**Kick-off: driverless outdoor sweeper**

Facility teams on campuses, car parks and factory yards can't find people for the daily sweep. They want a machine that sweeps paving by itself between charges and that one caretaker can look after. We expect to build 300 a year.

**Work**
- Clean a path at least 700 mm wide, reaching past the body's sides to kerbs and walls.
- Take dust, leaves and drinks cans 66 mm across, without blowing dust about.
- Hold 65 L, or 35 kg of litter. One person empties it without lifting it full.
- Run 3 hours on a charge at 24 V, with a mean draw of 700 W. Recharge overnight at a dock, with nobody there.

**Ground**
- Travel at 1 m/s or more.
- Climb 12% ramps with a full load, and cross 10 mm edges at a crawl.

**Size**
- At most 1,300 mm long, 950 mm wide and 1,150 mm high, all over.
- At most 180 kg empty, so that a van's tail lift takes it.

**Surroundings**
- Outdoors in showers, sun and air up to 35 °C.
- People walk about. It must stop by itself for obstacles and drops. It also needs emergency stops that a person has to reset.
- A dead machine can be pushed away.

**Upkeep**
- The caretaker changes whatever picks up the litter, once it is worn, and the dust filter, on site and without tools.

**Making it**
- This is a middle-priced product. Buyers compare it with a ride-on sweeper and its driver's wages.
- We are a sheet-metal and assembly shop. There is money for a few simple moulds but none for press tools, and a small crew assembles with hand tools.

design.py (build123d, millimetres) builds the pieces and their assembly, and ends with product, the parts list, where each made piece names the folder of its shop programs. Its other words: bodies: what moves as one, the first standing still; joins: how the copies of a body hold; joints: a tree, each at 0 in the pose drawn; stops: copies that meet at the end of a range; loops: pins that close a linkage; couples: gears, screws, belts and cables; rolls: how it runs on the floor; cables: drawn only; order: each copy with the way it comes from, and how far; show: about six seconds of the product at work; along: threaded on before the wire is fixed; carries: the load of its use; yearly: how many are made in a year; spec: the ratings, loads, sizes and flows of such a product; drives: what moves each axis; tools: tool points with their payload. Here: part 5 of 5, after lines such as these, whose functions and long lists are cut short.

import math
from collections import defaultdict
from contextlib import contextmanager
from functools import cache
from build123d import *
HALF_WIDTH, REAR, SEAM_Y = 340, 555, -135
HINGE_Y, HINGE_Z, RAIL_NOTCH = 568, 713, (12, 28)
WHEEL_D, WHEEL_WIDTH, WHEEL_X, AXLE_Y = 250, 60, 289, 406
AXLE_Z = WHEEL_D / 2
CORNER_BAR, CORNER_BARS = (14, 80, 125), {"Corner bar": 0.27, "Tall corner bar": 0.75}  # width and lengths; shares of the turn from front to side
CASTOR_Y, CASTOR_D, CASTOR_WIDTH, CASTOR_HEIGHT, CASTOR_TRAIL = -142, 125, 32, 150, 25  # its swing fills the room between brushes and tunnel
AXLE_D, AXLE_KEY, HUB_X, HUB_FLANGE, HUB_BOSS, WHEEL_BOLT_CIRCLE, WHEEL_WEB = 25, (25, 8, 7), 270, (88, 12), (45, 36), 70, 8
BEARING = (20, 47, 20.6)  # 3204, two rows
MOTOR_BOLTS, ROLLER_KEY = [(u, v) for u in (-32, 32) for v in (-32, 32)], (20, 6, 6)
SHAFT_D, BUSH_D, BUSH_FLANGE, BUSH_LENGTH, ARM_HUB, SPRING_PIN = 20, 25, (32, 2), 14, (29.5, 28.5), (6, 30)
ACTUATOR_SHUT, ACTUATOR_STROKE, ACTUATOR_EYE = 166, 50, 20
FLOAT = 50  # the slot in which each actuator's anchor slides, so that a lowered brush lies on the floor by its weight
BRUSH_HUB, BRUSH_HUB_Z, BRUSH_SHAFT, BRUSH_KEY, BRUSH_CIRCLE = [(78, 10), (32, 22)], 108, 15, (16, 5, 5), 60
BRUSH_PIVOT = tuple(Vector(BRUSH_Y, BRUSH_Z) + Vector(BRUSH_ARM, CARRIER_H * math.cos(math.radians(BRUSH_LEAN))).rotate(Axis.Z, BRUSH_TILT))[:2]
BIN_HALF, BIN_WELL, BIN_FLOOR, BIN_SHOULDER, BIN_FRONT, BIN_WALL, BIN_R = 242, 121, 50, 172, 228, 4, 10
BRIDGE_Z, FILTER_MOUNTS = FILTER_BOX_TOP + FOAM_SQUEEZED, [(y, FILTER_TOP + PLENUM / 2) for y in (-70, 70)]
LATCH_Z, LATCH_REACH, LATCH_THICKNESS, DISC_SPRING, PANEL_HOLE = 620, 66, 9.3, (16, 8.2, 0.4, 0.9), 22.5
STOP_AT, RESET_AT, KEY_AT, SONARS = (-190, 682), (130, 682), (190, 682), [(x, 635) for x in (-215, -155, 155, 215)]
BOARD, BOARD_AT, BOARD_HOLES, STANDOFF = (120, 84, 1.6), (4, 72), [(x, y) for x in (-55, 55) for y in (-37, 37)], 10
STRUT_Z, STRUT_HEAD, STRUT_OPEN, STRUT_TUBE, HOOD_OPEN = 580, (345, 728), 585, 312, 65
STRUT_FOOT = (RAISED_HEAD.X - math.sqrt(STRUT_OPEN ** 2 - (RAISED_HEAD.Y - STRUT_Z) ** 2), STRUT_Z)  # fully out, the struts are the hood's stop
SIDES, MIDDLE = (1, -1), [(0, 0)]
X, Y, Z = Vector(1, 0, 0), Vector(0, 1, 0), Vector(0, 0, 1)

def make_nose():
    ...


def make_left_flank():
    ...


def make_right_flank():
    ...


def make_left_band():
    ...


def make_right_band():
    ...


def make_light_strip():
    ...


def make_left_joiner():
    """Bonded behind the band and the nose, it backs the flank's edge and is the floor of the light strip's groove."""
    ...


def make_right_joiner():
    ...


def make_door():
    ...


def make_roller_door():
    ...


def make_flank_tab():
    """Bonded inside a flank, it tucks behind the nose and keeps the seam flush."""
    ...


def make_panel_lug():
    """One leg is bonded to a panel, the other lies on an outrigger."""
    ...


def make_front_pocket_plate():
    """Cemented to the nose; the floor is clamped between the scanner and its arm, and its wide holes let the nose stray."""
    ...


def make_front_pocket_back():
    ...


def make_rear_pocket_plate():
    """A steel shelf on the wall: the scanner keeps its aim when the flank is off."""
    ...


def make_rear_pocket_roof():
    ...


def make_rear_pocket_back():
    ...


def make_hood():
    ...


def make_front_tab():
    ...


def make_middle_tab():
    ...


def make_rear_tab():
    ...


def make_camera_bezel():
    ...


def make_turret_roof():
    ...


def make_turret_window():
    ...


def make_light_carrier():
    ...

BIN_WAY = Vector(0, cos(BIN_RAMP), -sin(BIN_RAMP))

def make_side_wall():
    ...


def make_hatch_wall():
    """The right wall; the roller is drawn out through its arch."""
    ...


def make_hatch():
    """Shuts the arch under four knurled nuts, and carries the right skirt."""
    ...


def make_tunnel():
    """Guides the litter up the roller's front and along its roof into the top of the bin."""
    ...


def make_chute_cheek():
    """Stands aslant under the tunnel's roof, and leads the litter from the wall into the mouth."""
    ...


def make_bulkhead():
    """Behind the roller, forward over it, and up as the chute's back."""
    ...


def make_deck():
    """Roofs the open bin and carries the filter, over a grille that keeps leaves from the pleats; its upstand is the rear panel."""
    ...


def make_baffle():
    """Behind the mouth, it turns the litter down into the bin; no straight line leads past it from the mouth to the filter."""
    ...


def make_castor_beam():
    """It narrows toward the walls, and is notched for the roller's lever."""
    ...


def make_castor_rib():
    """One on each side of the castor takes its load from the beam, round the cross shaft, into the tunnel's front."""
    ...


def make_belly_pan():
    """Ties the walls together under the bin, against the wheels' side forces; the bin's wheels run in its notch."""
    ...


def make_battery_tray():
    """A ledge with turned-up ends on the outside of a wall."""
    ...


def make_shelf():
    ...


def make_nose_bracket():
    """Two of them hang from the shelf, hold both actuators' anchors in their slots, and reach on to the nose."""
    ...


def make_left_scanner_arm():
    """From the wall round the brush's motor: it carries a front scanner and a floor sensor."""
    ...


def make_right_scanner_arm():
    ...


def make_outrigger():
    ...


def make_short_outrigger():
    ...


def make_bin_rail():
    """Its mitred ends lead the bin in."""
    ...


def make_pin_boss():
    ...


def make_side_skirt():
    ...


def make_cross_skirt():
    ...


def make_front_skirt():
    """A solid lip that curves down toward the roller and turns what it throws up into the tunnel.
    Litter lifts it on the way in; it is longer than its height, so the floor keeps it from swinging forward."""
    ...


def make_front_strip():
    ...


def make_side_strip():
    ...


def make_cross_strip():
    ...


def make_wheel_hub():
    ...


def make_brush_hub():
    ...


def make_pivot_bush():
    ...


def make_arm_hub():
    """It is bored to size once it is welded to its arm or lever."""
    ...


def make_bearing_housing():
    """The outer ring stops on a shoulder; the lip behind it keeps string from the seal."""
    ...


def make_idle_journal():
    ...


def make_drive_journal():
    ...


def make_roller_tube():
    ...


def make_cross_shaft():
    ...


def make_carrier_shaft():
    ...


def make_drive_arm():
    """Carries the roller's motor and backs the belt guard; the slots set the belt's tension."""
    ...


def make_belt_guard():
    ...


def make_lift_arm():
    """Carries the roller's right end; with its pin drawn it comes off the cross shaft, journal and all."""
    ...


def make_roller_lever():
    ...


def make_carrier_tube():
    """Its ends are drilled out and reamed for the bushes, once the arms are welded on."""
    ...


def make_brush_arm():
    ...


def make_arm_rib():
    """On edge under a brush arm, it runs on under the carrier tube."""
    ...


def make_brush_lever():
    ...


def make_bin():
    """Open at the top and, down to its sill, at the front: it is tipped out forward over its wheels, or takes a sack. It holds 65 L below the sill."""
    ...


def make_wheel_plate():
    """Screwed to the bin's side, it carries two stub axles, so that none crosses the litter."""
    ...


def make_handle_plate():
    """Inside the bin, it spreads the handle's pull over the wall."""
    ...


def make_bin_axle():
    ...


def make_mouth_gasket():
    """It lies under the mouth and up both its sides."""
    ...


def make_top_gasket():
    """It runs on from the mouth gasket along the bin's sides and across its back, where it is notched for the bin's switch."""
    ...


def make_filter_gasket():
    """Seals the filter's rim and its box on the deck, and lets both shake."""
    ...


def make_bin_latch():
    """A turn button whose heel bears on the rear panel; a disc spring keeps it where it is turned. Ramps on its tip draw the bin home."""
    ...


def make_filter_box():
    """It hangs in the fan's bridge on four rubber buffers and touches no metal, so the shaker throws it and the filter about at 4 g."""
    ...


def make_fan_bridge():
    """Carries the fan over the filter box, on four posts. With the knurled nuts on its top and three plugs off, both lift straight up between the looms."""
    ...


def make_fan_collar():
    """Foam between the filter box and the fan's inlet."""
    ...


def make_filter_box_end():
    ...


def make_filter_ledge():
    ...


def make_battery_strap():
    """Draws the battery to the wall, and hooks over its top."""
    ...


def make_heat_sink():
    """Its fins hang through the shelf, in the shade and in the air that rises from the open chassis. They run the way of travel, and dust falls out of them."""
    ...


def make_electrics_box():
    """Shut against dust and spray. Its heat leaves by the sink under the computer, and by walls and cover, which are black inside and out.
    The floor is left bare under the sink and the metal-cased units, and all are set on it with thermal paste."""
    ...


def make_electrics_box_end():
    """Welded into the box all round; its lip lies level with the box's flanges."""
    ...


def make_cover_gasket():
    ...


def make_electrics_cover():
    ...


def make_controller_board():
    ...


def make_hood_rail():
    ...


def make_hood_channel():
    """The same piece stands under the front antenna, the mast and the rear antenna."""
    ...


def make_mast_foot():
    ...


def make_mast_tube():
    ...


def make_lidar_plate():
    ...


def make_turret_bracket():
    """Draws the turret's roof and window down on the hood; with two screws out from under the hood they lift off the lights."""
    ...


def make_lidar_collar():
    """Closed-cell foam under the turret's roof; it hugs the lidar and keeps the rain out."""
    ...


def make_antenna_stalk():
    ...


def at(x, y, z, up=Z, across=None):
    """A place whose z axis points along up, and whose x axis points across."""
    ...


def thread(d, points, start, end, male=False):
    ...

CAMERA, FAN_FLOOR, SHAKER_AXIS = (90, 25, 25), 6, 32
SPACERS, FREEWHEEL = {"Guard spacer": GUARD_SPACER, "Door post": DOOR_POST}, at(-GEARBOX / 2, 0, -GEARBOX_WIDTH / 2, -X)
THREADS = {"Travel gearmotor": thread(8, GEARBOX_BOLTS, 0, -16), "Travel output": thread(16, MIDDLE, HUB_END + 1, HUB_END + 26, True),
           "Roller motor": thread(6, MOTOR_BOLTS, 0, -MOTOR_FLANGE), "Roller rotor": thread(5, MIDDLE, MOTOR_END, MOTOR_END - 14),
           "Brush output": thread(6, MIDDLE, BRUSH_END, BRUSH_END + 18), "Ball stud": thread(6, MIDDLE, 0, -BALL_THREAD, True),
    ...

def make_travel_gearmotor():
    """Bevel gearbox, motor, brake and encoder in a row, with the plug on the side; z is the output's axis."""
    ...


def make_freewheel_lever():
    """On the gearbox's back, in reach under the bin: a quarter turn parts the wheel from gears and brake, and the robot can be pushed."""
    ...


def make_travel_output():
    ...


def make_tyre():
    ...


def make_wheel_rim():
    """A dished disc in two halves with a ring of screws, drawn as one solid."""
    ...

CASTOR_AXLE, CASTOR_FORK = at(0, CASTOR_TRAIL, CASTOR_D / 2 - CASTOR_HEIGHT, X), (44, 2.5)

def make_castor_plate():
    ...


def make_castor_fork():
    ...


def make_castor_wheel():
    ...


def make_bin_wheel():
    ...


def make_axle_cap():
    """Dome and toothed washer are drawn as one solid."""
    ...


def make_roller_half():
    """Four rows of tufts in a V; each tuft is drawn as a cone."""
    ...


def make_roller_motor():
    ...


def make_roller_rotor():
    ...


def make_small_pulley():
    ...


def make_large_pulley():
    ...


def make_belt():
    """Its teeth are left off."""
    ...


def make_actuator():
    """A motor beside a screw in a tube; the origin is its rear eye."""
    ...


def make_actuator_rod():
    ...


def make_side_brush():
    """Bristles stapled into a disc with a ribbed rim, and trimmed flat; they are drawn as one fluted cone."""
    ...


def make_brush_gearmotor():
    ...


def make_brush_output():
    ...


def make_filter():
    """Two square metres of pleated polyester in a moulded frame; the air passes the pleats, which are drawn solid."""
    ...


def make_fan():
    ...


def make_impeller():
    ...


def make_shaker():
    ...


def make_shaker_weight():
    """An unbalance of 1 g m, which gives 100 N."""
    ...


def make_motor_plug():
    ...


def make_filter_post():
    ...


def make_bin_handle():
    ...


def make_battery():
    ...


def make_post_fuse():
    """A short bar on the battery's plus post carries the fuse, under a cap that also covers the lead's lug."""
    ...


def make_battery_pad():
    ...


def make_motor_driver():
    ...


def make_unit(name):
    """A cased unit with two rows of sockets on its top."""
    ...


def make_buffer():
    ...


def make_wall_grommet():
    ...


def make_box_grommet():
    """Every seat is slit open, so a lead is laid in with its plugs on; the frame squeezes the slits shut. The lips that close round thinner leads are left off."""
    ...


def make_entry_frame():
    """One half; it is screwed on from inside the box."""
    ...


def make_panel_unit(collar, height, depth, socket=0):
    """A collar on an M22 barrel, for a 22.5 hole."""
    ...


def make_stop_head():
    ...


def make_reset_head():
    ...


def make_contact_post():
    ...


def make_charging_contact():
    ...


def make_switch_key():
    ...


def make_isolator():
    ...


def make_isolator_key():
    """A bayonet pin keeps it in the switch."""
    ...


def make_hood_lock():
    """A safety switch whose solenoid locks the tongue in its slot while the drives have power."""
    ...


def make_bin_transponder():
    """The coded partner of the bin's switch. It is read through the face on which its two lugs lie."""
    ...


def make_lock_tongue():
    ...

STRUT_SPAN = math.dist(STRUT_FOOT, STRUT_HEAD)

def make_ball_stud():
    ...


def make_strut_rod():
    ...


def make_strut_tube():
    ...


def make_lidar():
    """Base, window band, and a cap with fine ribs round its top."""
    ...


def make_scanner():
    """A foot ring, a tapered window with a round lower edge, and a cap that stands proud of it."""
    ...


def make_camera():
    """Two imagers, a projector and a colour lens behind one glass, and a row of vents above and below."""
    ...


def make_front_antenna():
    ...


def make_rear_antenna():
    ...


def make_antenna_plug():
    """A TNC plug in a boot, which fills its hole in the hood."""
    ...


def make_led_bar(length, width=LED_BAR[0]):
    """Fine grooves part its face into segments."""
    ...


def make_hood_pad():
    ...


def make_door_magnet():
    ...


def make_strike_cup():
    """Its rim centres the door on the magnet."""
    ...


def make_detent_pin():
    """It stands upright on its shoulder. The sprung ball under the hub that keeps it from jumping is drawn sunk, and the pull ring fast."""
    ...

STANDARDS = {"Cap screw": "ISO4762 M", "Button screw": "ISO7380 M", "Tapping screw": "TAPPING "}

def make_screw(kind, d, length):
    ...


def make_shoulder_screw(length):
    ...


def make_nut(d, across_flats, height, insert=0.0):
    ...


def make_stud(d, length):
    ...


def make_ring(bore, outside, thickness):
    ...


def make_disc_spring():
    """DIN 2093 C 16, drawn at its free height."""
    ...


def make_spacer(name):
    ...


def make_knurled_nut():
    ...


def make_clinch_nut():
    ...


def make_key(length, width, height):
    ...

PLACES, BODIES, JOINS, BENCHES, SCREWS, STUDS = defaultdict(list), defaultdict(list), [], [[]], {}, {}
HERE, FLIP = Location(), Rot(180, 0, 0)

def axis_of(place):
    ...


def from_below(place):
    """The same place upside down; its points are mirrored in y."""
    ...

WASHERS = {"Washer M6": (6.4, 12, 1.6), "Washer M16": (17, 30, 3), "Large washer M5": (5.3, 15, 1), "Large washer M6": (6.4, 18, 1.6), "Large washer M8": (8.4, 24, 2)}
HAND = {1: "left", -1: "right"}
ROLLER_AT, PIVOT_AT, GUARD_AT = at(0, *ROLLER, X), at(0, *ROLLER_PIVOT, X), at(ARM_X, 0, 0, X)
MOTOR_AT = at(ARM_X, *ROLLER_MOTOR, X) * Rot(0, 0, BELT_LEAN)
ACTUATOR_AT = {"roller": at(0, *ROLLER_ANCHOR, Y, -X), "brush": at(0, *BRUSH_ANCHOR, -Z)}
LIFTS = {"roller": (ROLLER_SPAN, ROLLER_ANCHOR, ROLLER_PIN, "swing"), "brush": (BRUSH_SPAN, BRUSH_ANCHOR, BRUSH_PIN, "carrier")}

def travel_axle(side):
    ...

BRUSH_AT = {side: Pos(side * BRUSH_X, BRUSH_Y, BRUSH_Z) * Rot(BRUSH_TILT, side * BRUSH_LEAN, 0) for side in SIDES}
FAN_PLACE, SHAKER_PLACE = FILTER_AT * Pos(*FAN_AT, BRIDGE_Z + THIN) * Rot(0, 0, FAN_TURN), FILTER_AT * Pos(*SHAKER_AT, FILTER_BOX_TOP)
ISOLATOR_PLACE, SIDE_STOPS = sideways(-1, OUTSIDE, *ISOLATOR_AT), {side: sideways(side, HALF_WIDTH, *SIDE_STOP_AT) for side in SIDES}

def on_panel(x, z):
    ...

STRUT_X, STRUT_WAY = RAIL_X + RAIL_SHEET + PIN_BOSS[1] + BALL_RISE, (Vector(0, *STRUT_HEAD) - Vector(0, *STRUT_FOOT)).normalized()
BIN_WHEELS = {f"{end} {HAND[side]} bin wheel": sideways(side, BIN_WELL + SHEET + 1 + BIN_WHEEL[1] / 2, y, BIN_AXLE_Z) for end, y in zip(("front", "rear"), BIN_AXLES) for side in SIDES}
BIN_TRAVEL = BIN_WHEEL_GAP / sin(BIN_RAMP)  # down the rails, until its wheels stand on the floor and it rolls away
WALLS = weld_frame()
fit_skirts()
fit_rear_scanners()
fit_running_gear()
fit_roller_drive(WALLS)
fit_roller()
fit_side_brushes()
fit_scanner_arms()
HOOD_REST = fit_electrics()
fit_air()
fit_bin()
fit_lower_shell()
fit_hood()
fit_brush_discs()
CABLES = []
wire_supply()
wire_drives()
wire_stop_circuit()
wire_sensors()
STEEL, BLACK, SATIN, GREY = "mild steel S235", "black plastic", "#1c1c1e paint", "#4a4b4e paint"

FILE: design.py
MADE = [(STEEL, "black paint", "Side wall, Hatch wall, Hatch, Tunnel, Chute cheek, Bulkhead, Deck, Baffle, Castor beam, Castor rib, Belly pan, Battery tray, Shelf, Nose bracket, Outrigger, Short outrigger, Bin rail, Pin boss, "
         "Rear pocket plate, Drive arm, Lift arm, Roller lever, Arm hub, Carrier tube, Brush arm, Arm rib, Brush lever, Hood rail, Hood channel, Front tab, Middle tab, Rear tab, Mast foot, Mast tube, Lidar plate, Battery strap"),
        (STEEL, "zinc steel", "Side strip, Cross strip, Front strip, Roller tube, Idle journal, Drive journal, Cross shaft, Carrier shaft, Wheel hub, Bin axle, Wheel plate, Handle plate"),
        ("aluminium 6061-T6", "aluminium", "Bearing housing, Brush hub, Filter ledge, Panel lug"), ("aluminium 6061-T6", "black anodised", "Antenna stalk"),
        ("aluminium 5052-H32", "aluminium", "Filter box, Filter box end, Fan bridge, Turret bracket, Left scanner arm, Right scanner arm"),
        ("aluminium 5052-H32", "black paint", "Electrics box, Electrics box end, Electrics cover"), ("aluminium 6063-T6", "black anodised", "Heat sink"),
        ("ABS", SATIN, "Hood, Turret roof, Nose, Left flank, Right flank, Door, Roller door"), ("ABS", GREY, "Left band, Right band"),
        ("ABS", BLACK, "Left joiner, Right joiner, Flank tab, Camera bezel, Light carrier, Belt guard, Front pocket plate, Front pocket back, Rear pocket roof, Rear pocket back"),
        ("PA12", BLACK, "Bin latch"), ("PC", "smoked clear", "Turret window"), ("HDPE", BLACK, "Bin"), ("acetal (POM)", "white plastic", "Pivot bush"),
        ("rubber EPDM", "black rubber", "Side skirt, Cross skirt, Front skirt"), ("foam", "black rubber", "Mouth gasket, Top gasket, Filter gasket, Fan collar, Cover gasket, Lidar collar"), ("FR4", "green", "Controller board")]
# The chassis is open from below, so the drives and the batteries are sealed units.
BOUGHT = {  # as sold: its pieces with material, finish and grams
    "right-angle brushless gear motor 24 V 250 W, 30:1, with spring brake, freewheel lever and 1024-line encoder, IP54":
        [("Travel gearmotor", "aluminium", "black paint", 4600), ("Travel output", "steel", "bright steel", 500), ("Freewheel lever", "PA6", "red plastic", 15)],
    "solid rubber wheel 250 x 60, 6 holes on 70": [("Wheel rim", "aluminium", "#2a2a2c paint", 1300), ("Tyre", "rubber", "black rubber", 1100)],
    "short-offset plate castor for driverless vehicles, polyurethane wheel 125 x 32, offset 25, holes 80 x 60, 200 kg":
        [("Castor plate", "steel", "zinc steel", 290), ("Castor fork", "steel", "zinc steel", 430), ("Castor wheel", "rubber", "grey", 330)],
    "half shell of a roller brush 250 x 496, for a 30 mm square shaft": [("Roller half", "PP", BLACK, 1200)],
    "brushless motor 24 V 400 W, 3000 rpm, 80 mm flange, with Hall sensors, IP54": [("Roller motor", "aluminium", "black paint", 2480), ("Roller rotor", "steel", "bright steel", 110)],
    "timing pulley HTD 5M, 18 teeth, 15 mm belt, bore 14, keyway": [("Small pulley", "steel", "blackened steel", 60)],
    "timing pulley HTD 5M, 72 teeth, 15 mm belt, bore 20, keyway": [("Large pulley", "aluminium", "black anodised", 430)],
    "timing belt round-tooth 5 mm, 15 wide, endless, 800 long, 160 teeth": [("Belt", "rubber", "black rubber", 41)],
    "electric linear actuator 24 V, 500 N, 15 mm/s, stroke 50, self-locking, with end switches, IP65": [("Actuator", "aluminium", "aluminium", 590), ("Actuator rod", "stainless steel", "chrome", 150)],
    "side brush 424, nylon bristles on a 3-hole disc": [("Side brush", "PP", "#18181a plastic", 850)],
    "brushless gear motor 24 V 90 W, 30:1, 90 mm flange, IP54": [("Brush gearmotor", "aluminium", "black paint", 2300), ("Brush output", "steel", "bright steel", 150)],
    "panel filter 400 x 238 x 60, 2 m2": [("Filter", "PET", "white plastic", 1100)],
    "centrifugal fan with brushless motor and driver 24 V 170 W, 3000 rpm, with outlet guard, IP54": [("Fan", "aluminium", "aluminium", 1700), ("Impeller", "PA6", BLACK, 260)],
    "vibration motor 24 V 30 W, 3000 rpm, 100 N, IP65": [("Shaker", "steel", "zinc steel", 390), ("Shaker weight", "steel", "bright steel", 117)],
    "bridge handle 128, M6": [("Bin handle", "PA6", BLACK, 60)],
    "slim lithium iron phosphate battery 12.8 V 100 Ah, 100 A and 200 A peak, for series use, with protection board, thermistor and CAN, IP65": [("Battery", "ABS", "blue plastic", 10500)],
    "two-channel brushless motor driver 24 V, 2 x 30 A or 60 A in parallel, CAN, with brake outputs and safe torque off, IP65": [("Motor driver", "aluminium", "aluminium", 450)],
    "fanless navigation computer 12 V 30 W, cooled through its base plate, for air to 70 C": [("Computer", "aluminium", "aluminium", 1100)],
    "cellular and Wi-Fi router with satellite receiver and a PoE switch for 60 W, 12 V 6 W, for air to 70 C": [("Router", "aluminium", "black paint", 260)],
    "DC-DC converter 24 V to 12 V 10 A, for air to 70 C": [("Converter", "aluminium", "aluminium", 290)],
    "safety relay 24 V with four two-channel inputs, watched reset and feedback loop, for air to 65 C": [("Safety relay", "PA6", "yellow plastic", 210)],
    "fuse block 100 A with three plus bars, twelve branch fuses and a minus bar": [("Fuse block", "PA6", BLACK, 280)],
    "battery post fuse 100 A, 58 V, on a holder with a cap, for an M8 post": [("Post fuse", "PA6", "red plastic", 60)],
    "cable plug M12 x 1, 12 A, keyed, IP67": [("Motor plug", "PA6", BLACK, 14)],
    f"hexagon spacer M6 x {BRIDGE_Z:.0f}, male and female": [("Filter post", "steel", "zinc steel", 66)],
    "contactor 24 V 100 A with precharge and mirror contact": [("Contactor", "PA6", BLACK, 400)],
    "rubber buffer mount 20 x 20 M6, stud 18 mm and tapped hole": [("Buffer", "rubber", "black rubber", 20)],
    "slit cable insert 44 for seven made-up leads": [("Box grommet", "rubber", "black rubber", 10)],
    "half of a split cable entry frame for two inserts, IP54": [("Entry frame", "PA6", BLACK, 24)],
    "open grommet 40 / 32 / 45, groove 3": [("Wall grommet", "rubber", "black rubber", 8)],
    "one-piece emergency stop button M22, 2 NC": [("Stop button", "PA6", "yellow plastic", 42), ("Stop head", "PA6", "red plastic", 14)],
    "push button M22, 1 NO, 24 V": [("Reset button", "PA6", BLACK, 30), ("Reset head", "PA6", "blue plastic", 3)],
    "key switch 22 mm, 2 positions, 24 V 10 A": [("Key switch", "PA6", BLACK, 45), ("Switch key", "brass", "chrome", 15)],
    "battery isolator switch 24 V 100 A": [("Isolator", "PA6", BLACK, 130), ("Isolator key", "PA6", "red plastic", 8)],
    "charging contact 30 A on an insulating post M22 x 45": [("Contact post", "PA6", BLACK, 50), ("Charging contact", "copper", "copper", 54)],
    "ultrasonic sensor M22, 5 V": [("Sonar", "PBT", BLACK, 25)],
    "laser distance sensor M22, 5 V, range 1 m, IP65": [("Floor sensor", "PBT", BLACK, 25)],
    "transponder safety switch M22, 24 V, two outputs, surely on within 25 and off beyond 35": [("Bin switch", "PBT", BLACK, 30)],
    "coded transponder for a safety switch, 60 x 25 x 10, two lugs, passive, IP67": [("Bin transponder", "PBT", BLACK, 15)],
    "safety switch with solenoid guard lock 24 V, 500 N, power to lock": [("Hood lock", "PBT", "yellow plastic", 150)],
    "straight tongue for a safety switch": [("Lock tongue", "stainless steel", "bright steel", 10)],
    "ideal diode module 60 V 40 A": [("Charge diode", "aluminium", "aluminium", 80)],
    "solid wheel 100 x 24, bore 12, plain bearing, rubber, 50 kg": [("Bin wheel", "rubber", "grey", 130)],
    "push-on dome cap for a 12 mm axle, spring steel": [("Axle cap", "spring steel", "chrome", 3)],
    "pot magnet 25 x 8 with an M5 stud, 40 N": [("Door magnet", "steel", "zinc steel", 22)],
    "steel strike cup for a 25 pot magnet": [("Strike cup", "steel", "zinc steel", 10)],
    "double-sided acrylic foam pad 40 x 25 x 3": [("Hood pad", "foam", "grey", 2)],
    "TNC plug with a sealing boot": [("Antenna plug", "brass", "black rubber", 25)],
    "ring pin 6 x 30 with a sprung ball, stainless": [("Detent pin", "stainless steel 304", "stainless steel", 11)],
    "self-adhesive sponge tape 50 x 10, 315 long": [("Battery pad", "foam", "black rubber", 21)],
    "all-metal lock nut DIN 980 M6": [("Nut M6", "steel", "zinc steel", 3)],
    "panel nut M22 x 1.5": [("Panel nut", "PA6", BLACK, 3)],
    "gas spring 8/18 with clip-on ball sockets and M6 ball studs, stroke 250, length 585, 200 N":
        [("Strut rod", "steel", "chrome", 134), ("Strut tube", "steel", "black paint", 182), ("Ball stud", "steel", "zinc steel", 9)],
    "16-beam lidar, PoE, 9 W, IP67": [("Lidar", "aluminium", "#1c1c1e paint", 870)],
    "2D navigation lidar, 12 m, PoE, 2 W, IP65": [("Scanner", "aluminium", "aluminium", 120)],
    "stereo depth camera, USB 5 V 2 W": [("Camera", "aluminium", "dark grey paint", 75)],
    "satellite antenna 155 with M8 stud and TNC socket": [("Front antenna", "ASA", "#1c1c1e plastic", 380)],
    "low antenna 155 for satellite, cellular and Wi-Fi, adhesive": [("Rear antenna", "ASA", "#1c1c1e plastic", 260)],
    "LED strip in a PVC profile 24 V 12 W, blue, 2.7 m": [("Light strip", "PVC", "#19c8ff plastic", 130)],
    **{f"LED bar 24 V 0.5 W, blue, plugs into its neighbour, 28 x {length}": [(f"Light bar {length}", "PC", f"{colour} plastic", length // 10)]
       for colour, lengths in (("#4a4cff", (25, 45, 60)), ("#3c8cff", (80,)), ("#5cc8ff", (115, 135))) for length in lengths},
    **{f"LED bar 24 V 0.25 W, blue, plugs into its neighbour, {CORNER_BAR[0]} x {length}": [(name, "PC", "#3c8cff plastic", length // 20)] for name, length in zip(CORNER_BARS, CORNER_BAR[1:])},
    **{"parallel key DIN6885 A {1} x {2} x {0}, steel C45".format(*key): [("Key {1}x{2}x{0}".format(*key), "steel C45", "bright steel", round(math.prod(key) * 0.0073))] for key in (AXLE_KEY, ROLLER_KEY, BRUSH_KEY)},
    **{f"shoulder screw 8 x {length}, M6, ISO 7379, 12.9": [(f"Shoulder screw 8x{length}", "alloy steel 12.9", "blackened steel", round(7 + 0.4 * length))] for length in (10, 20, 40)},
    **{"large washer ISO7093 {}, {} x {}".format(name.split()[-1], *WASHERS[name][1:]): [(name, "mild steel", "zinc steel", grams)] for name, grams in (("Large washer M5", 1), ("Large washer M6", 3), ("Large washer M8", 6))},
    "sealed two-row ball bearing 3204-2RS, 20 x 47 x 20.6": [("Bearing outer ring", "bearing steel 100Cr6", "bright steel", 105), ("Bearing inner ring", "bearing steel 100Cr6", "bright steel", 55)],
    "disc spring DIN 2093 C, 16 x 8.2 x 0.4, 154 N": [("Disc spring", "spring steel 51CrV4", "blackened steel", 0.5)],
    **{f"hexagon spacer M5 x {length}, tapped at both ends": [(name, "steel", "zinc steel", round(0.38 * length))] for name, length in SPACERS.items()},
    "coiled spring pin ISO 8750 6 x 30": [("Spring pin", "spring steel", "blackened steel", 4)]}
STANDARD = {"Washer M6": "ISO7089 M6", "Washer M16": "ISO7089 M16", "Stand-off": f"STANDOFF M3x{STANDOFF}", "Clinch nut M6": "CLINCH M6", "Knurled nut M6": "DIN466 M6",
            **{f"Lock nut M{d}": f"ISO10511 M{d}" for d in (4, 5, 6, 8, 16)}, **{name: f"STUD M{d}x{length}" for name, (d, length) in STUDS.items()},
            **{name: f"{STANDARDS[kind]}{d}x{length}" for name, (kind, d, length) in SCREWS.items()}}
THREADS.update({f"Shoulder screw 8x{length}": thread(6, MIDDLE, -2.6, -11, True) for length in (10, 20, 40)})

PIECES = {name: {"folder": name.lower().replace(" ", "_"), "material": material, "finish": finish} for material, finish, names in MADE for name in names.split(", ")}
PIECES.update({name: {"bought": sold, "material": material, "finish": finish, "grams": grams, **({"threads": THREADS[name]} if name in THREADS else {})}
               for sold, parts in BOUGHT.items() for name, material, finish, grams in parts})
PIECES.update({name: {"bought": sold} for name, sold in STANDARD.items()})
for name in ("Belt", "Box grommet", "Wall grommet", "Disc spring"):
    PIECES[name]["flexible"] = True


def joint(name, on, place, moves=None, kind="hinge", **more):
    """A joint about or along the z axis of a place."""
    return {"name": name, "type": kind, "on": on, "moves": moves or name, "at": list(place.position), "axis": list(axis_of(place)), **more}


def pin(between, point):
    return {"between": between, "at": point, "axis": [1, 0, 0]}


def drive(name, fixed, moving, rated, peak, speed, **more):
    return {"joint": name, "by": [fixed, moving], "rated": rated, "peak": peak, "speed": speed, **more}


RAISED = {f"{name} actuator": span - ACTUATOR_SHUT for name, (span, *_) in LIFTS.items()}  # the roller is then 48 over the floor, the side brushes 50
LOWERED = {name: lift - ACTUATOR_STROKE for name, lift in RAISED.items()}  # they can then sink 26 and 45 into dips, and as they wear
FLOATING = {**LOWERED, **{name.replace("actuator", "float.slide"): -travel for name, travel in LOWERED.items()}}
JOINTS = [*(joint(f"{HAND[side]} wheel", "frame", at(side * WHEEL_X, AXLE_Y, AXLE_Z, X)) for side in SIDES),
          *(joint(f"{HAND[side]} freewheel", "frame", travel_axle(side) * FREEWHEEL, range=[0, 90], holds_by=[f"Travel gearmotor-{k}", f"Freewheel lever-{k}"]) for k, side in enumerate(SIDES, 1)),
          joint("castor swivel", "frame", Pos(0, CASTOR_Y, CASTOR_HEIGHT), "castor fork"), joint("castor wheel", "castor fork", Pos(0, CASTOR_Y, CASTOR_HEIGHT) * CASTOR_AXLE),
          joint("roller lift", "frame", PIVOT_AT, "swing"), joint("roller", "swing", ROLLER_AT), joint("roller motor", "swing", MOTOR_AT),
          joint("brush lift", "frame", at(0, *BRUSH_PIVOT, -X), "carrier"), *(joint(f"{HAND[side]} brush", "carrier", BRUSH_AT[side]) for side in SIDES),
          *(joint(f"{name} float", "frame", place * FLIP, f"{name} actuator", "turn-slide", about=[1, 0, 0], range=[0, FLOAT], after={f"{name} actuator": LOWERED[f"{name} actuator"]}, holds_by="load") for name, place in ACTUATOR_AT.items()),
          *(joint(name, name, place * FLIP, f"{name} rod", "slide", range=[LOWERED[name], RAISED[name]], after={name.replace("actuator", "float.slide"): 0})
            for name, place in zip(RAISED, ACTUATOR_AT.values())),
          joint("fan", "frame", FAN_PLACE, "impeller"), joint("shaker", "frame", SHAKER_PLACE * at(0, 0, SHAKER_AXIS, X), "shaker weight"),
          joint("hood", "frame", at(0, HINGE_Y, HINGE_Z, -X), range=[0, HOOD_OPEN], holds_by="hand"),  # the struts hold it up and the lock holds it down
          *(joint(f"{HAND[side]} strut eye", "frame", at(side * STRUT_X, *STRUT_FOOT, X), f"{HAND[side]} strut rod") for side in SIDES),
          *(joint(f"{HAND[side]} strut", f"{HAND[side]} strut rod", at(side * STRUT_X, *STRUT_FOOT, STRUT_WAY), f"{HAND[side]} strut tube", "slide", range=[0, STRUT_OPEN - STRUT_SPAN]) for side in SIDES),
          joint("bin latch", "frame", on_panel(0, LATCH_Z), holds_by=["Disc spring-1", "Bin latch-1"]),
          joint("bin", "frame", at(0, REAR, BIN_SHOULDER, BIN_WAY), kind="slide", range=[0, BIN_TRAVEL], comes_out=True, after={"bin latch": 90}),
          *(joint(wheel, "bin", place) for wheel, place in BIN_WHEELS.items()),
          joint("stop button", "frame", from_below(on_panel(*STOP_AT)), "stop head", "slide", range=[0, 5], holds_by=["Stop button-1", "Stop head-1"]),
          *(joint(f"{HAND[side]} stop button", "frame", from_below(SIDE_STOPS[side]), f"{HAND[side]} stop head", "slide", range=[0, 5], holds_by=[f"Stop button-{k}", f"Stop head-{k}"]) for k, side in enumerate(SIDES, 2)),
          joint("reset button", "frame", from_below(on_panel(*RESET_AT)), "reset head", "slide", range=[0, 4], holds_by=["Reset button-1", "Reset head-1"]),
          joint("key", "frame", on_panel(*KEY_AT), range=[0, 90], holds_by=["Key switch-1", "Switch key-1"]),
          joint("isolator", "frame", ISOLATOR_PLACE, "isolator key", range=[0, 90], holds_by=["Isolator-1", "Isolator key-1"])]
SWEEP = {"left brush": -1080, "right brush": 1080, "roller": -2160, "fan": -5400}


def copies(name, piece):
    return [place * piece for place in PLACES[name]]


if __name__ == "__main__":
    assembly = Compound(children=[
        *copies("Hatch wall", make_hatch_wall()),  # Hatch wall
        *copies("Stud M6x16", make_stud(6, 16)),  # Stud M6x16
        *copies("Stud M5x12", make_stud(5, 12)),  # Stud M5x12
        *copies("Stud M4x12", make_stud(4, 12)),  # Stud M4x12
        *copies("Bulkhead", make_bulkhead()),  # Bulkhead
        *copies("Chute cheek", make_chute_cheek()),  # Chute cheek
        *copies("Tunnel", make_tunnel()),  # Tunnel
        *copies("Castor beam", make_castor_beam()),  # Castor beam
        *copies("Castor rib", make_castor_rib()),  # Castor rib
        *copies("Belly pan", make_belly_pan()),  # Belly pan
        *copies("Deck", make_deck()),  # Deck
        *copies("Baffle", make_baffle()),  # Baffle
        *copies("Shelf", make_shelf()),  # Shelf
        *copies("Clinch nut M6", make_clinch_nut()),  # Clinch nut M6
        *copies("Nose bracket", make_nose_bracket()),  # Nose bracket
        *copies("Outrigger", make_outrigger()),  # Outrigger
        *copies("Side wall", make_side_wall()),  # Side wall
        *copies("Stud M5x16", make_stud(5, 16)),  # Stud M5x16
        *copies("Bin rail", make_bin_rail()),  # Bin rail
        *copies("Pin boss", make_pin_boss()),  # Pin boss
        *copies("Battery tray", make_battery_tray()),  # Battery tray
        *copies("Short outrigger", make_short_outrigger()),  # Short outrigger
        *copies("Side skirt", make_side_skirt()),  # Side skirt
        *copies("Side strip", make_side_strip()),  # Side strip
        *copies("Lock nut M5", make_nut(5, 8, 4.7, 1.5)),  # Lock nut M5
        *copies("Cross skirt", make_cross_skirt()),  # Cross skirt
        *copies("Cross strip", make_cross_strip()),  # Cross strip
        *copies("Button screw M5x10", make_screw("Button screw", 5, 10)),  # Button screw M5x10
        *copies("Front skirt", make_front_skirt()),  # Front skirt
        *copies("Front strip", make_front_strip()),  # Front strip
        *copies("Castor plate", make_castor_plate()),  # Castor plate
        *copies("Castor fork", make_castor_fork()),  # Castor fork
        *copies("Castor wheel", make_castor_wheel()),  # Castor wheel
        *copies("Cap screw M8x20", make_screw("Cap screw", 8, 20)),  # Cap screw M8x20
        *copies("Lock nut M8", make_nut(8, 13, 6.8, 2.4)),  # Lock nut M8
        *copies("Travel gearmotor", make_travel_gearmotor()),  # Travel gearmotor
        *copies("Travel output", make_travel_output()),  # Travel output
        *copies("Freewheel lever", make_freewheel_lever()),  # Freewheel lever
        *copies("Cap screw M8x16", make_screw("Cap screw", 8, 16)),  # Cap screw M8x16
        *copies("Key 8x7x25", make_key(*AXLE_KEY)),  # Key 8x7x25
        *copies("Wheel hub", make_wheel_hub()),  # Wheel hub
        *copies("Washer M16", make_ring(*WASHERS["Washer M16"])),  # Washer M16
        *copies("Lock nut M16", make_nut(16, 24, 14.8, 4.8)),  # Lock nut M16
        *copies("Wheel rim", make_wheel_rim()),  # Wheel rim
        *copies("Tyre", make_tyre()),  # Tyre
        *copies("Pivot bush", make_pivot_bush()),  # Pivot bush
        *copies("Roller lever", make_roller_lever()),  # Roller lever
        *copies("Arm hub", make_arm_hub()),  # Arm hub
        *copies("Cross shaft", make_cross_shaft()),  # Cross shaft
        *copies("Drive arm", make_drive_arm()),  # Drive arm
        *copies("Bearing housing", make_bearing_housing()),  # Bearing housing
        *copies("Bearing outer ring", make_ring(28.8, *BEARING[1:])),  # Bearing outer ring
        *copies("Bearing inner ring", make_ring(BEARING[0], 28.6, BEARING[2])),  # Bearing inner ring
        *copies("Button screw M5x16", make_screw("Button screw", 5, 16)),  # Button screw M5x16
        *copies("Drive journal", make_drive_journal()),  # Drive journal
        *copies("Roller motor", make_roller_motor()),  # Roller motor
        *copies("Roller rotor", make_roller_rotor()),  # Roller rotor
        *copies("Cap screw M6x12", make_screw("Cap screw", 6, 12)),  # Cap screw M6x12
        *copies("Guard spacer", make_spacer("Guard spacer")),  # Guard spacer
        *copies("Cap screw M5x12", make_screw("Cap screw", 5, 12)),  # Cap screw M5x12
        *copies("Spring pin", make_ring(3.6, *SPRING_PIN)),  # Spring pin
        *copies("Key 6x6x20", make_key(*ROLLER_KEY)),  # Key 6x6x20
        *copies("Large pulley", make_large_pulley()),  # Large pulley
        *copies("Large washer M8", make_ring(*WASHERS["Large washer M8"])),  # Large washer M8
        *copies("Button screw M8x16", make_screw("Button screw", 8, 16)),  # Button screw M8x16
        *copies("Key 5x5x16", make_key(*BRUSH_KEY)),  # Key 5x5x16

        *copies("Small pulley", make_small_pulley()),  # Small pulley
        *copies("Large washer M5", make_ring(*WASHERS["Large washer M5"])),  # Large washer M5
        *copies("Belt", make_belt()),  # Belt
        *copies("Belt guard", make_belt_guard()),  # Belt guard
        *copies("Actuator", make_actuator()),  # Actuator
        *copies("Actuator rod", make_actuator_rod()),  # Actuator rod
        *copies("Shoulder screw 8x20", make_shoulder_screw(20)),  # Shoulder screw 8x20
        *copies("Nut M6", make_nut(6, 10, 6)),  # Nut M6
        *copies("Shoulder screw 8x40", make_shoulder_screw(40)),  # Shoulder screw 8x40
        *copies("Large washer M6", make_ring(*WASHERS["Large washer M6"])),  # Large washer M6
        *copies("Roller tube", make_roller_tube()),  # Roller tube
        *copies("Roller half", make_roller_half()),  # Roller half
        *copies("Cap screw M6x60", make_screw("Cap screw", 6, 60)),  # Cap screw M6x60
        *copies("Lock nut M6", make_nut(6, 10, 5.2, 1.8)),  # Lock nut M6
        *copies("Hatch", make_hatch()),  # Hatch
        *copies("Knurled nut M6", make_knurled_nut()),  # Knurled nut M6
        *copies("Lift arm", make_lift_arm()),  # Lift arm
        *copies("Idle journal", make_idle_journal()),  # Idle journal
        *copies("Detent pin", make_detent_pin()),  # Detent pin
        *copies("Carrier tube", make_carrier_tube()),  # Carrier tube
        *copies("Brush lever", make_brush_lever()),  # Brush lever
        *copies("Brush arm", make_brush_arm()),  # Brush arm
        *copies("Arm rib", make_arm_rib()),  # Arm rib
        *copies("Carrier shaft", make_carrier_shaft()),  # Carrier shaft
        *copies("Brush gearmotor", make_brush_gearmotor()),  # Brush gearmotor
        *copies("Brush output", make_brush_output()),  # Brush output
        *copies("Cap screw M6x75", make_screw("Cap screw", 6, 75)),  # Cap screw M6x75
        *copies("Brush hub", make_brush_hub()),  # Brush hub
        *copies("Cap screw M6x16", make_screw("Cap screw", 6, 16)),  # Cap screw M6x16
        *copies("Side brush", make_side_brush()),  # Side brush
        *copies("Cap screw M6x20", make_screw("Cap screw", 6, 20)),  # Cap screw M6x20
        *copies("Left scanner arm", make_left_scanner_arm()),  # Left scanner arm
        *copies("Right scanner arm", make_right_scanner_arm()),  # Right scanner arm
        *copies("Floor sensor", make_panel_unit(28, 4, 30)),  # Floor sensor
        *copies("Bin switch", make_panel_unit(28, 10, 30)),  # Bin switch
        *copies("Panel nut", make_nut(22, 27, 6)),  # Panel nut
        *copies("Battery", make_battery()),  # Battery
        *copies("Battery strap", make_battery_strap()),  # Battery strap
        *copies("Battery pad", make_battery_pad()),  # Battery pad
        *copies("Post fuse", make_post_fuse()),  # Post fuse
        *copies("Buffer", make_buffer()),  # Buffer
        *copies("Electrics box", make_electrics_box()),  # Electrics box
        *copies("Stand-off", make_ring(3, 4.2, STANDOFF)),  # Stand-off
        *copies("Electrics box end", make_electrics_box_end()),  # Electrics box end
        *copies("Controller board", make_controller_board()),  # Controller board
        *copies("Heat sink", make_heat_sink()),  # Heat sink
        *copies("Computer", make_unit("Computer")),  # Computer
        *copies("Button screw M4x8", make_screw("Button screw", 4, 8)),  # Button screw M4x8
        *copies("Router", make_unit("Router")),  # Router
        *copies("Converter", make_unit("Converter")),  # Converter
        *copies("Safety relay", make_unit("Safety relay")),  # Safety relay
        *copies("Fuse block", make_unit("Fuse block")),  # Fuse block
        *copies("Contactor", make_unit("Contactor")),  # Contactor
        *copies("Charge diode", make_unit("Charge diode")),  # Charge diode
        *copies("Box grommet", make_box_grommet()),  # Box grommet
        *copies("Entry frame", make_entry_frame()),  # Entry frame
        *copies("Cap screw M6x8", make_screw("Cap screw", 6, 8)),  # Cap screw M6x8
        *copies("Electrics cover", make_electrics_cover()),  # Electrics cover
        *copies("Cover gasket", make_cover_gasket()),  # Cover gasket
        *copies("Tapping screw 4.2x13", make_screw("Tapping screw", 4.2, 13)),  # Tapping screw 4.2x13
        *copies("Wall grommet", make_wall_grommet()),  # Wall grommet
        *copies("Motor driver", make_motor_driver()),  # Motor driver
        *copies("Lock nut M4", make_nut(4, 7, 3.2, 1.8)),  # Lock nut M4
        *copies("Hood lock", make_hood_lock()),  # Hood lock
        *copies("Button screw M4x10", make_screw("Button screw", 4, 10)),  # Button screw M4x10
        *copies("Stop button", make_panel_unit(29.5, 11, 47, 16)),  # Stop button
        *copies("Stop head", make_stop_head()),  # Stop head
        *copies("Reset button", make_panel_unit(29.5, 11, 47, 16)),  # Reset button
        *copies("Reset head", make_reset_head()),  # Reset head
        *copies("Key switch", make_panel_unit(29.5, 11, 47, 12)),  # Key switch
        *copies("Switch key", make_switch_key()),  # Switch key
        *copies("Contact post", make_contact_post()),  # Contact post
        *copies("Charging contact", make_charging_contact()),  # Charging contact
        *copies("Sonar", make_panel_unit(28, 4, 30)),  # Sonar
        *copies("Isolator", make_isolator()),  # Isolator
        *copies("Isolator key", make_isolator_key()),  # Isolator key
        *copies("Mouth gasket", make_mouth_gasket()),  # Mouth gasket
        *copies("Top gasket", make_top_gasket()),  # Top gasket
        *copies("Filter post", make_filter_post()),  # Filter post
        *copies("Filter gasket", make_filter_gasket()),  # Filter gasket
        *copies("Filter", make_filter()),  # Filter
        *copies("Filter box", make_filter_box()),  # Filter box
        *copies("Shaker", make_shaker()),  # Shaker
        *copies("Shaker weight", make_shaker_weight()),  # Shaker weight
        *copies("Button screw M5x8", make_screw("Button screw", 5, 8)),  # Button screw M5x8
        *copies("Filter box end", make_filter_box_end()),  # Filter box end
        *copies("Filter ledge", make_filter_ledge()),  # Filter ledge
        *copies("Fan collar", make_fan_collar()),  # Fan collar
        *copies("Fan bridge", make_fan_bridge()),  # Fan bridge
        *copies("Fan", make_fan()),  # Fan
        *copies("Impeller", make_impeller()),  # Impeller
        *copies("Motor plug", make_motor_plug()),  # Motor plug
        *copies("Bin", make_bin()),  # Bin
        *copies("Handle plate", make_handle_plate()),  # Handle plate
        *copies("Bin handle", make_bin_handle()),  # Bin handle
        *copies("Bin transponder", make_bin_transponder()),  # Bin transponder
        *copies("Wheel plate", make_wheel_plate()),  # Wheel plate
        *copies("Bin axle", make_bin_axle()),  # Bin axle
        *copies("Button screw M6x20", make_screw("Button screw", 6, 20)),  # Button screw M6x20
        *copies("Bin wheel", make_bin_wheel()),  # Bin wheel
        *copies("Axle cap", make_axle_cap()),  # Axle cap
        *copies("Bin latch", make_bin_latch()),  # Bin latch
        *copies("Disc spring", make_disc_spring()),  # Disc spring
        *copies("Shoulder screw 8x10", make_shoulder_screw(10)),  # Shoulder screw 8x10
        *copies("Strut rod", make_strut_rod()),  # Strut rod
        *copies("Strut tube", make_strut_tube()),  # Strut tube
        *copies("Ball stud", make_ball_stud()),  # Ball stud
        *copies("Nose", make_nose()),  # Nose
        *copies("Panel lug", make_panel_lug()),  # Panel lug
        *copies("Front pocket plate", make_front_pocket_plate()),  # Front pocket plate
        *copies("Front pocket back", make_front_pocket_back()),  # Front pocket back
        *copies("Scanner", make_scanner()),  # Scanner
        *copies("Button screw M4x14", make_screw("Button screw", 4, 14)),  # Button screw M4x14
        *copies("Left joiner", make_left_joiner()),  # Left joiner
        *copies("Right joiner", make_right_joiner()),  # Right joiner
        *copies("Light strip", make_light_strip()),  # Light strip
        *copies("Left band", make_left_band()),  # Left band
        *copies("Right band", make_right_band()),  # Right band
        *copies("Washer M6", make_ring(*WASHERS["Washer M6"])),  # Washer M6
        *copies("Left flank", make_left_flank()),  # Left flank
        *copies("Rear pocket plate", make_rear_pocket_plate()),  # Rear pocket plate
        *copies("Rear pocket back", make_rear_pocket_back()),  # Rear pocket back
        *copies("Rear pocket roof", make_rear_pocket_roof()),  # Rear pocket roof
        *copies("Flank tab", make_flank_tab()),  # Flank tab
        *copies("Door post", make_spacer("Door post")),  # Door post
        *copies("Door magnet", make_door_magnet()),  # Door magnet
        *copies("Door", make_door()),  # Door
        *copies("Strike cup", make_strike_cup()),  # Strike cup
        *copies("Right flank", make_right_flank()),  # Right flank
        *copies("Roller door", make_roller_door()),  # Roller door
        *copies("Hood rail", make_hood_rail()),  # Hood rail
        *copies("Hood channel", make_hood_channel()),  # Hood channel
        *copies("Front tab", make_front_tab()),  # Front tab
        *copies("Hood pad", make_hood_pad()),  # Hood pad
        *copies("Middle tab", make_middle_tab()),  # Middle tab
        *copies("Rear tab", make_rear_tab()),  # Rear tab
        *copies("Mast foot", make_mast_foot()),  # Mast foot
        *copies("Mast tube", make_mast_tube()),  # Mast tube
        *copies("Lidar plate", make_lidar_plate()),  # Lidar plate
        *copies("Lidar", make_lidar()),  # Lidar
        *copies("Lock tongue", make_lock_tongue()),  # Lock tongue
        *copies("Button screw M4x6", make_screw("Button screw", 4, 6)),  # Button screw M4x6
        *copies("Hood", make_hood()),  # Hood
        *copies("Camera bezel", make_camera_bezel()),  # Camera bezel
        *copies("Camera", make_camera()),  # Camera
        *copies("Cap screw M3x8", make_screw("Cap screw", 3, 8)),  # Cap screw M3x8
        *copies("Light carrier", make_light_carrier()),  # Light carrier
        *copies("Light bar 115", make_led_bar(115)),  # Light bar 115
        *copies("Light bar 80", make_led_bar(80)),  # Light bar 80
        *copies("Light bar 135", make_led_bar(135)),  # Light bar 135
        *copies("Corner bar", make_led_bar(CORNER_BAR[1], CORNER_BAR[0])),  # Corner bar
        *copies("Tall corner bar", make_led_bar(CORNER_BAR[2], CORNER_BAR[0])),  # Tall corner bar
        *copies("Light bar 45", make_led_bar(45)),  # Light bar 45
        *copies("Light bar 25", make_led_bar(25)),  # Light bar 25
        *copies("Light bar 60", make_led_bar(60)),  # Light bar 60
        *copies("Rear antenna", make_rear_antenna()),  # Rear antenna
        *copies("Turret roof", make_turret_roof()),  # Turret roof
        *copies("Lidar collar", make_lidar_collar()),  # Lidar collar
        *copies("Turret window", make_turret_window()),  # Turret window
        *copies("Turret bracket", make_turret_bracket()),  # Turret bracket
        *copies("Antenna stalk", make_antenna_stalk()),  # Antenna stalk
        *copies("Front antenna", make_front_antenna()),  # Front antenna
        *copies("Antenna plug", make_antenna_plug()),  # Antenna plug
    ])

product = {
    "name": "Driverless sweeper", "yearly": 300, "pieces": PIECES, "bodies": dict(BODIES), "joins": JOINS, "joints": JOINTS, "order": BENCHES[0], "cables": CABLES,
    "loops": [*(pin([f"{name} actuator rod", arm], [0, *point]) for name, (_, _, point, arm) in LIFTS.items()),
              *({**pin([f"{HAND[side]} strut tube", "hood"], [side * STRUT_X, *STRUT_HEAD]), "type": "ball"} for side in SIDES)],
    "couples": [{"follows": "roller motor", "drive": "roller", "between": ["Small pulley-1", "Large pulley-1"], "belt": "Belt-1"}],
    "stops": [{"joint": "hood", "at": 0, "between": ["Hood rail-2", HOOD_REST]}, {"joint": "hood", "at": HOOD_OPEN, "between": ["Strut tube-1", "Strut rod-1"]}],
    "rolls": {"along": [0, -1, 0], "wheels": [["left wheel", "Tyre-1"], ["right wheel", "Tyre-2"], ["castor wheel", "Castor wheel-1"]]},
    "drives": [*(drive(f"{HAND[side]} wheel", f"Travel gearmotor-{k}", f"Travel output-{k}", 20, 45, 600, brake=True) for k, side in enumerate(SIDES, 1)),
               *(drive(f"{HAND[side]} brush", f"Brush gearmotor-{k}", f"Brush output-{k}", 6, 12, 600) for k, side in enumerate(SIDES, 1)),
               *(drive(f"{name} actuator", f"Actuator-{k}", f"Actuator rod-{k}", 500, 600, 15, brake=True) for k, name in enumerate(LIFTS, 1)),
               drive("roller", "Roller motor-1", "Roller rotor-1", 4.9, 12, 4500), drive("fan", "Fan-1", "Impeller-1", 0.5, 1, 18000), drive("shaker", "Shaker-1", "Shaker weight-1", 0.09, 0.2, 18000)],
    "carries": [{"on": ["Bin-1"], "newtons": 350}], "tools": [{"on": "Bin-1", "at": [0, (BIN_FRONT + REAR) / 2, BIN_SHOULDER], "payload_kg": 35}],
    "spec": {"grams": 150000, "volts": 24, "watts": 700, "run_hours": 3},
    "show": [{"light": True, "seconds": 0.3}, {"move": {**dict.fromkeys(FLOATING, 0), **RAISED, "roll": 120}, "seconds": 0.9}, {"move": {**dict.fromkeys(RAISED, 0), "roll": 240}, "seconds": 0.6},
             {"move": {**FLOATING, "roll": 280}, "seconds": 0.3}, {"move": {**SWEEP, "roll": 940}, "seconds": 2.6, "steady": True},
             {"move": {"hood": HOOD_OPEN, "bin latch": 90, "shaker": 1800}, "seconds": 1.2}, {"move": {"bin": 240}, "seconds": 0.8}]}
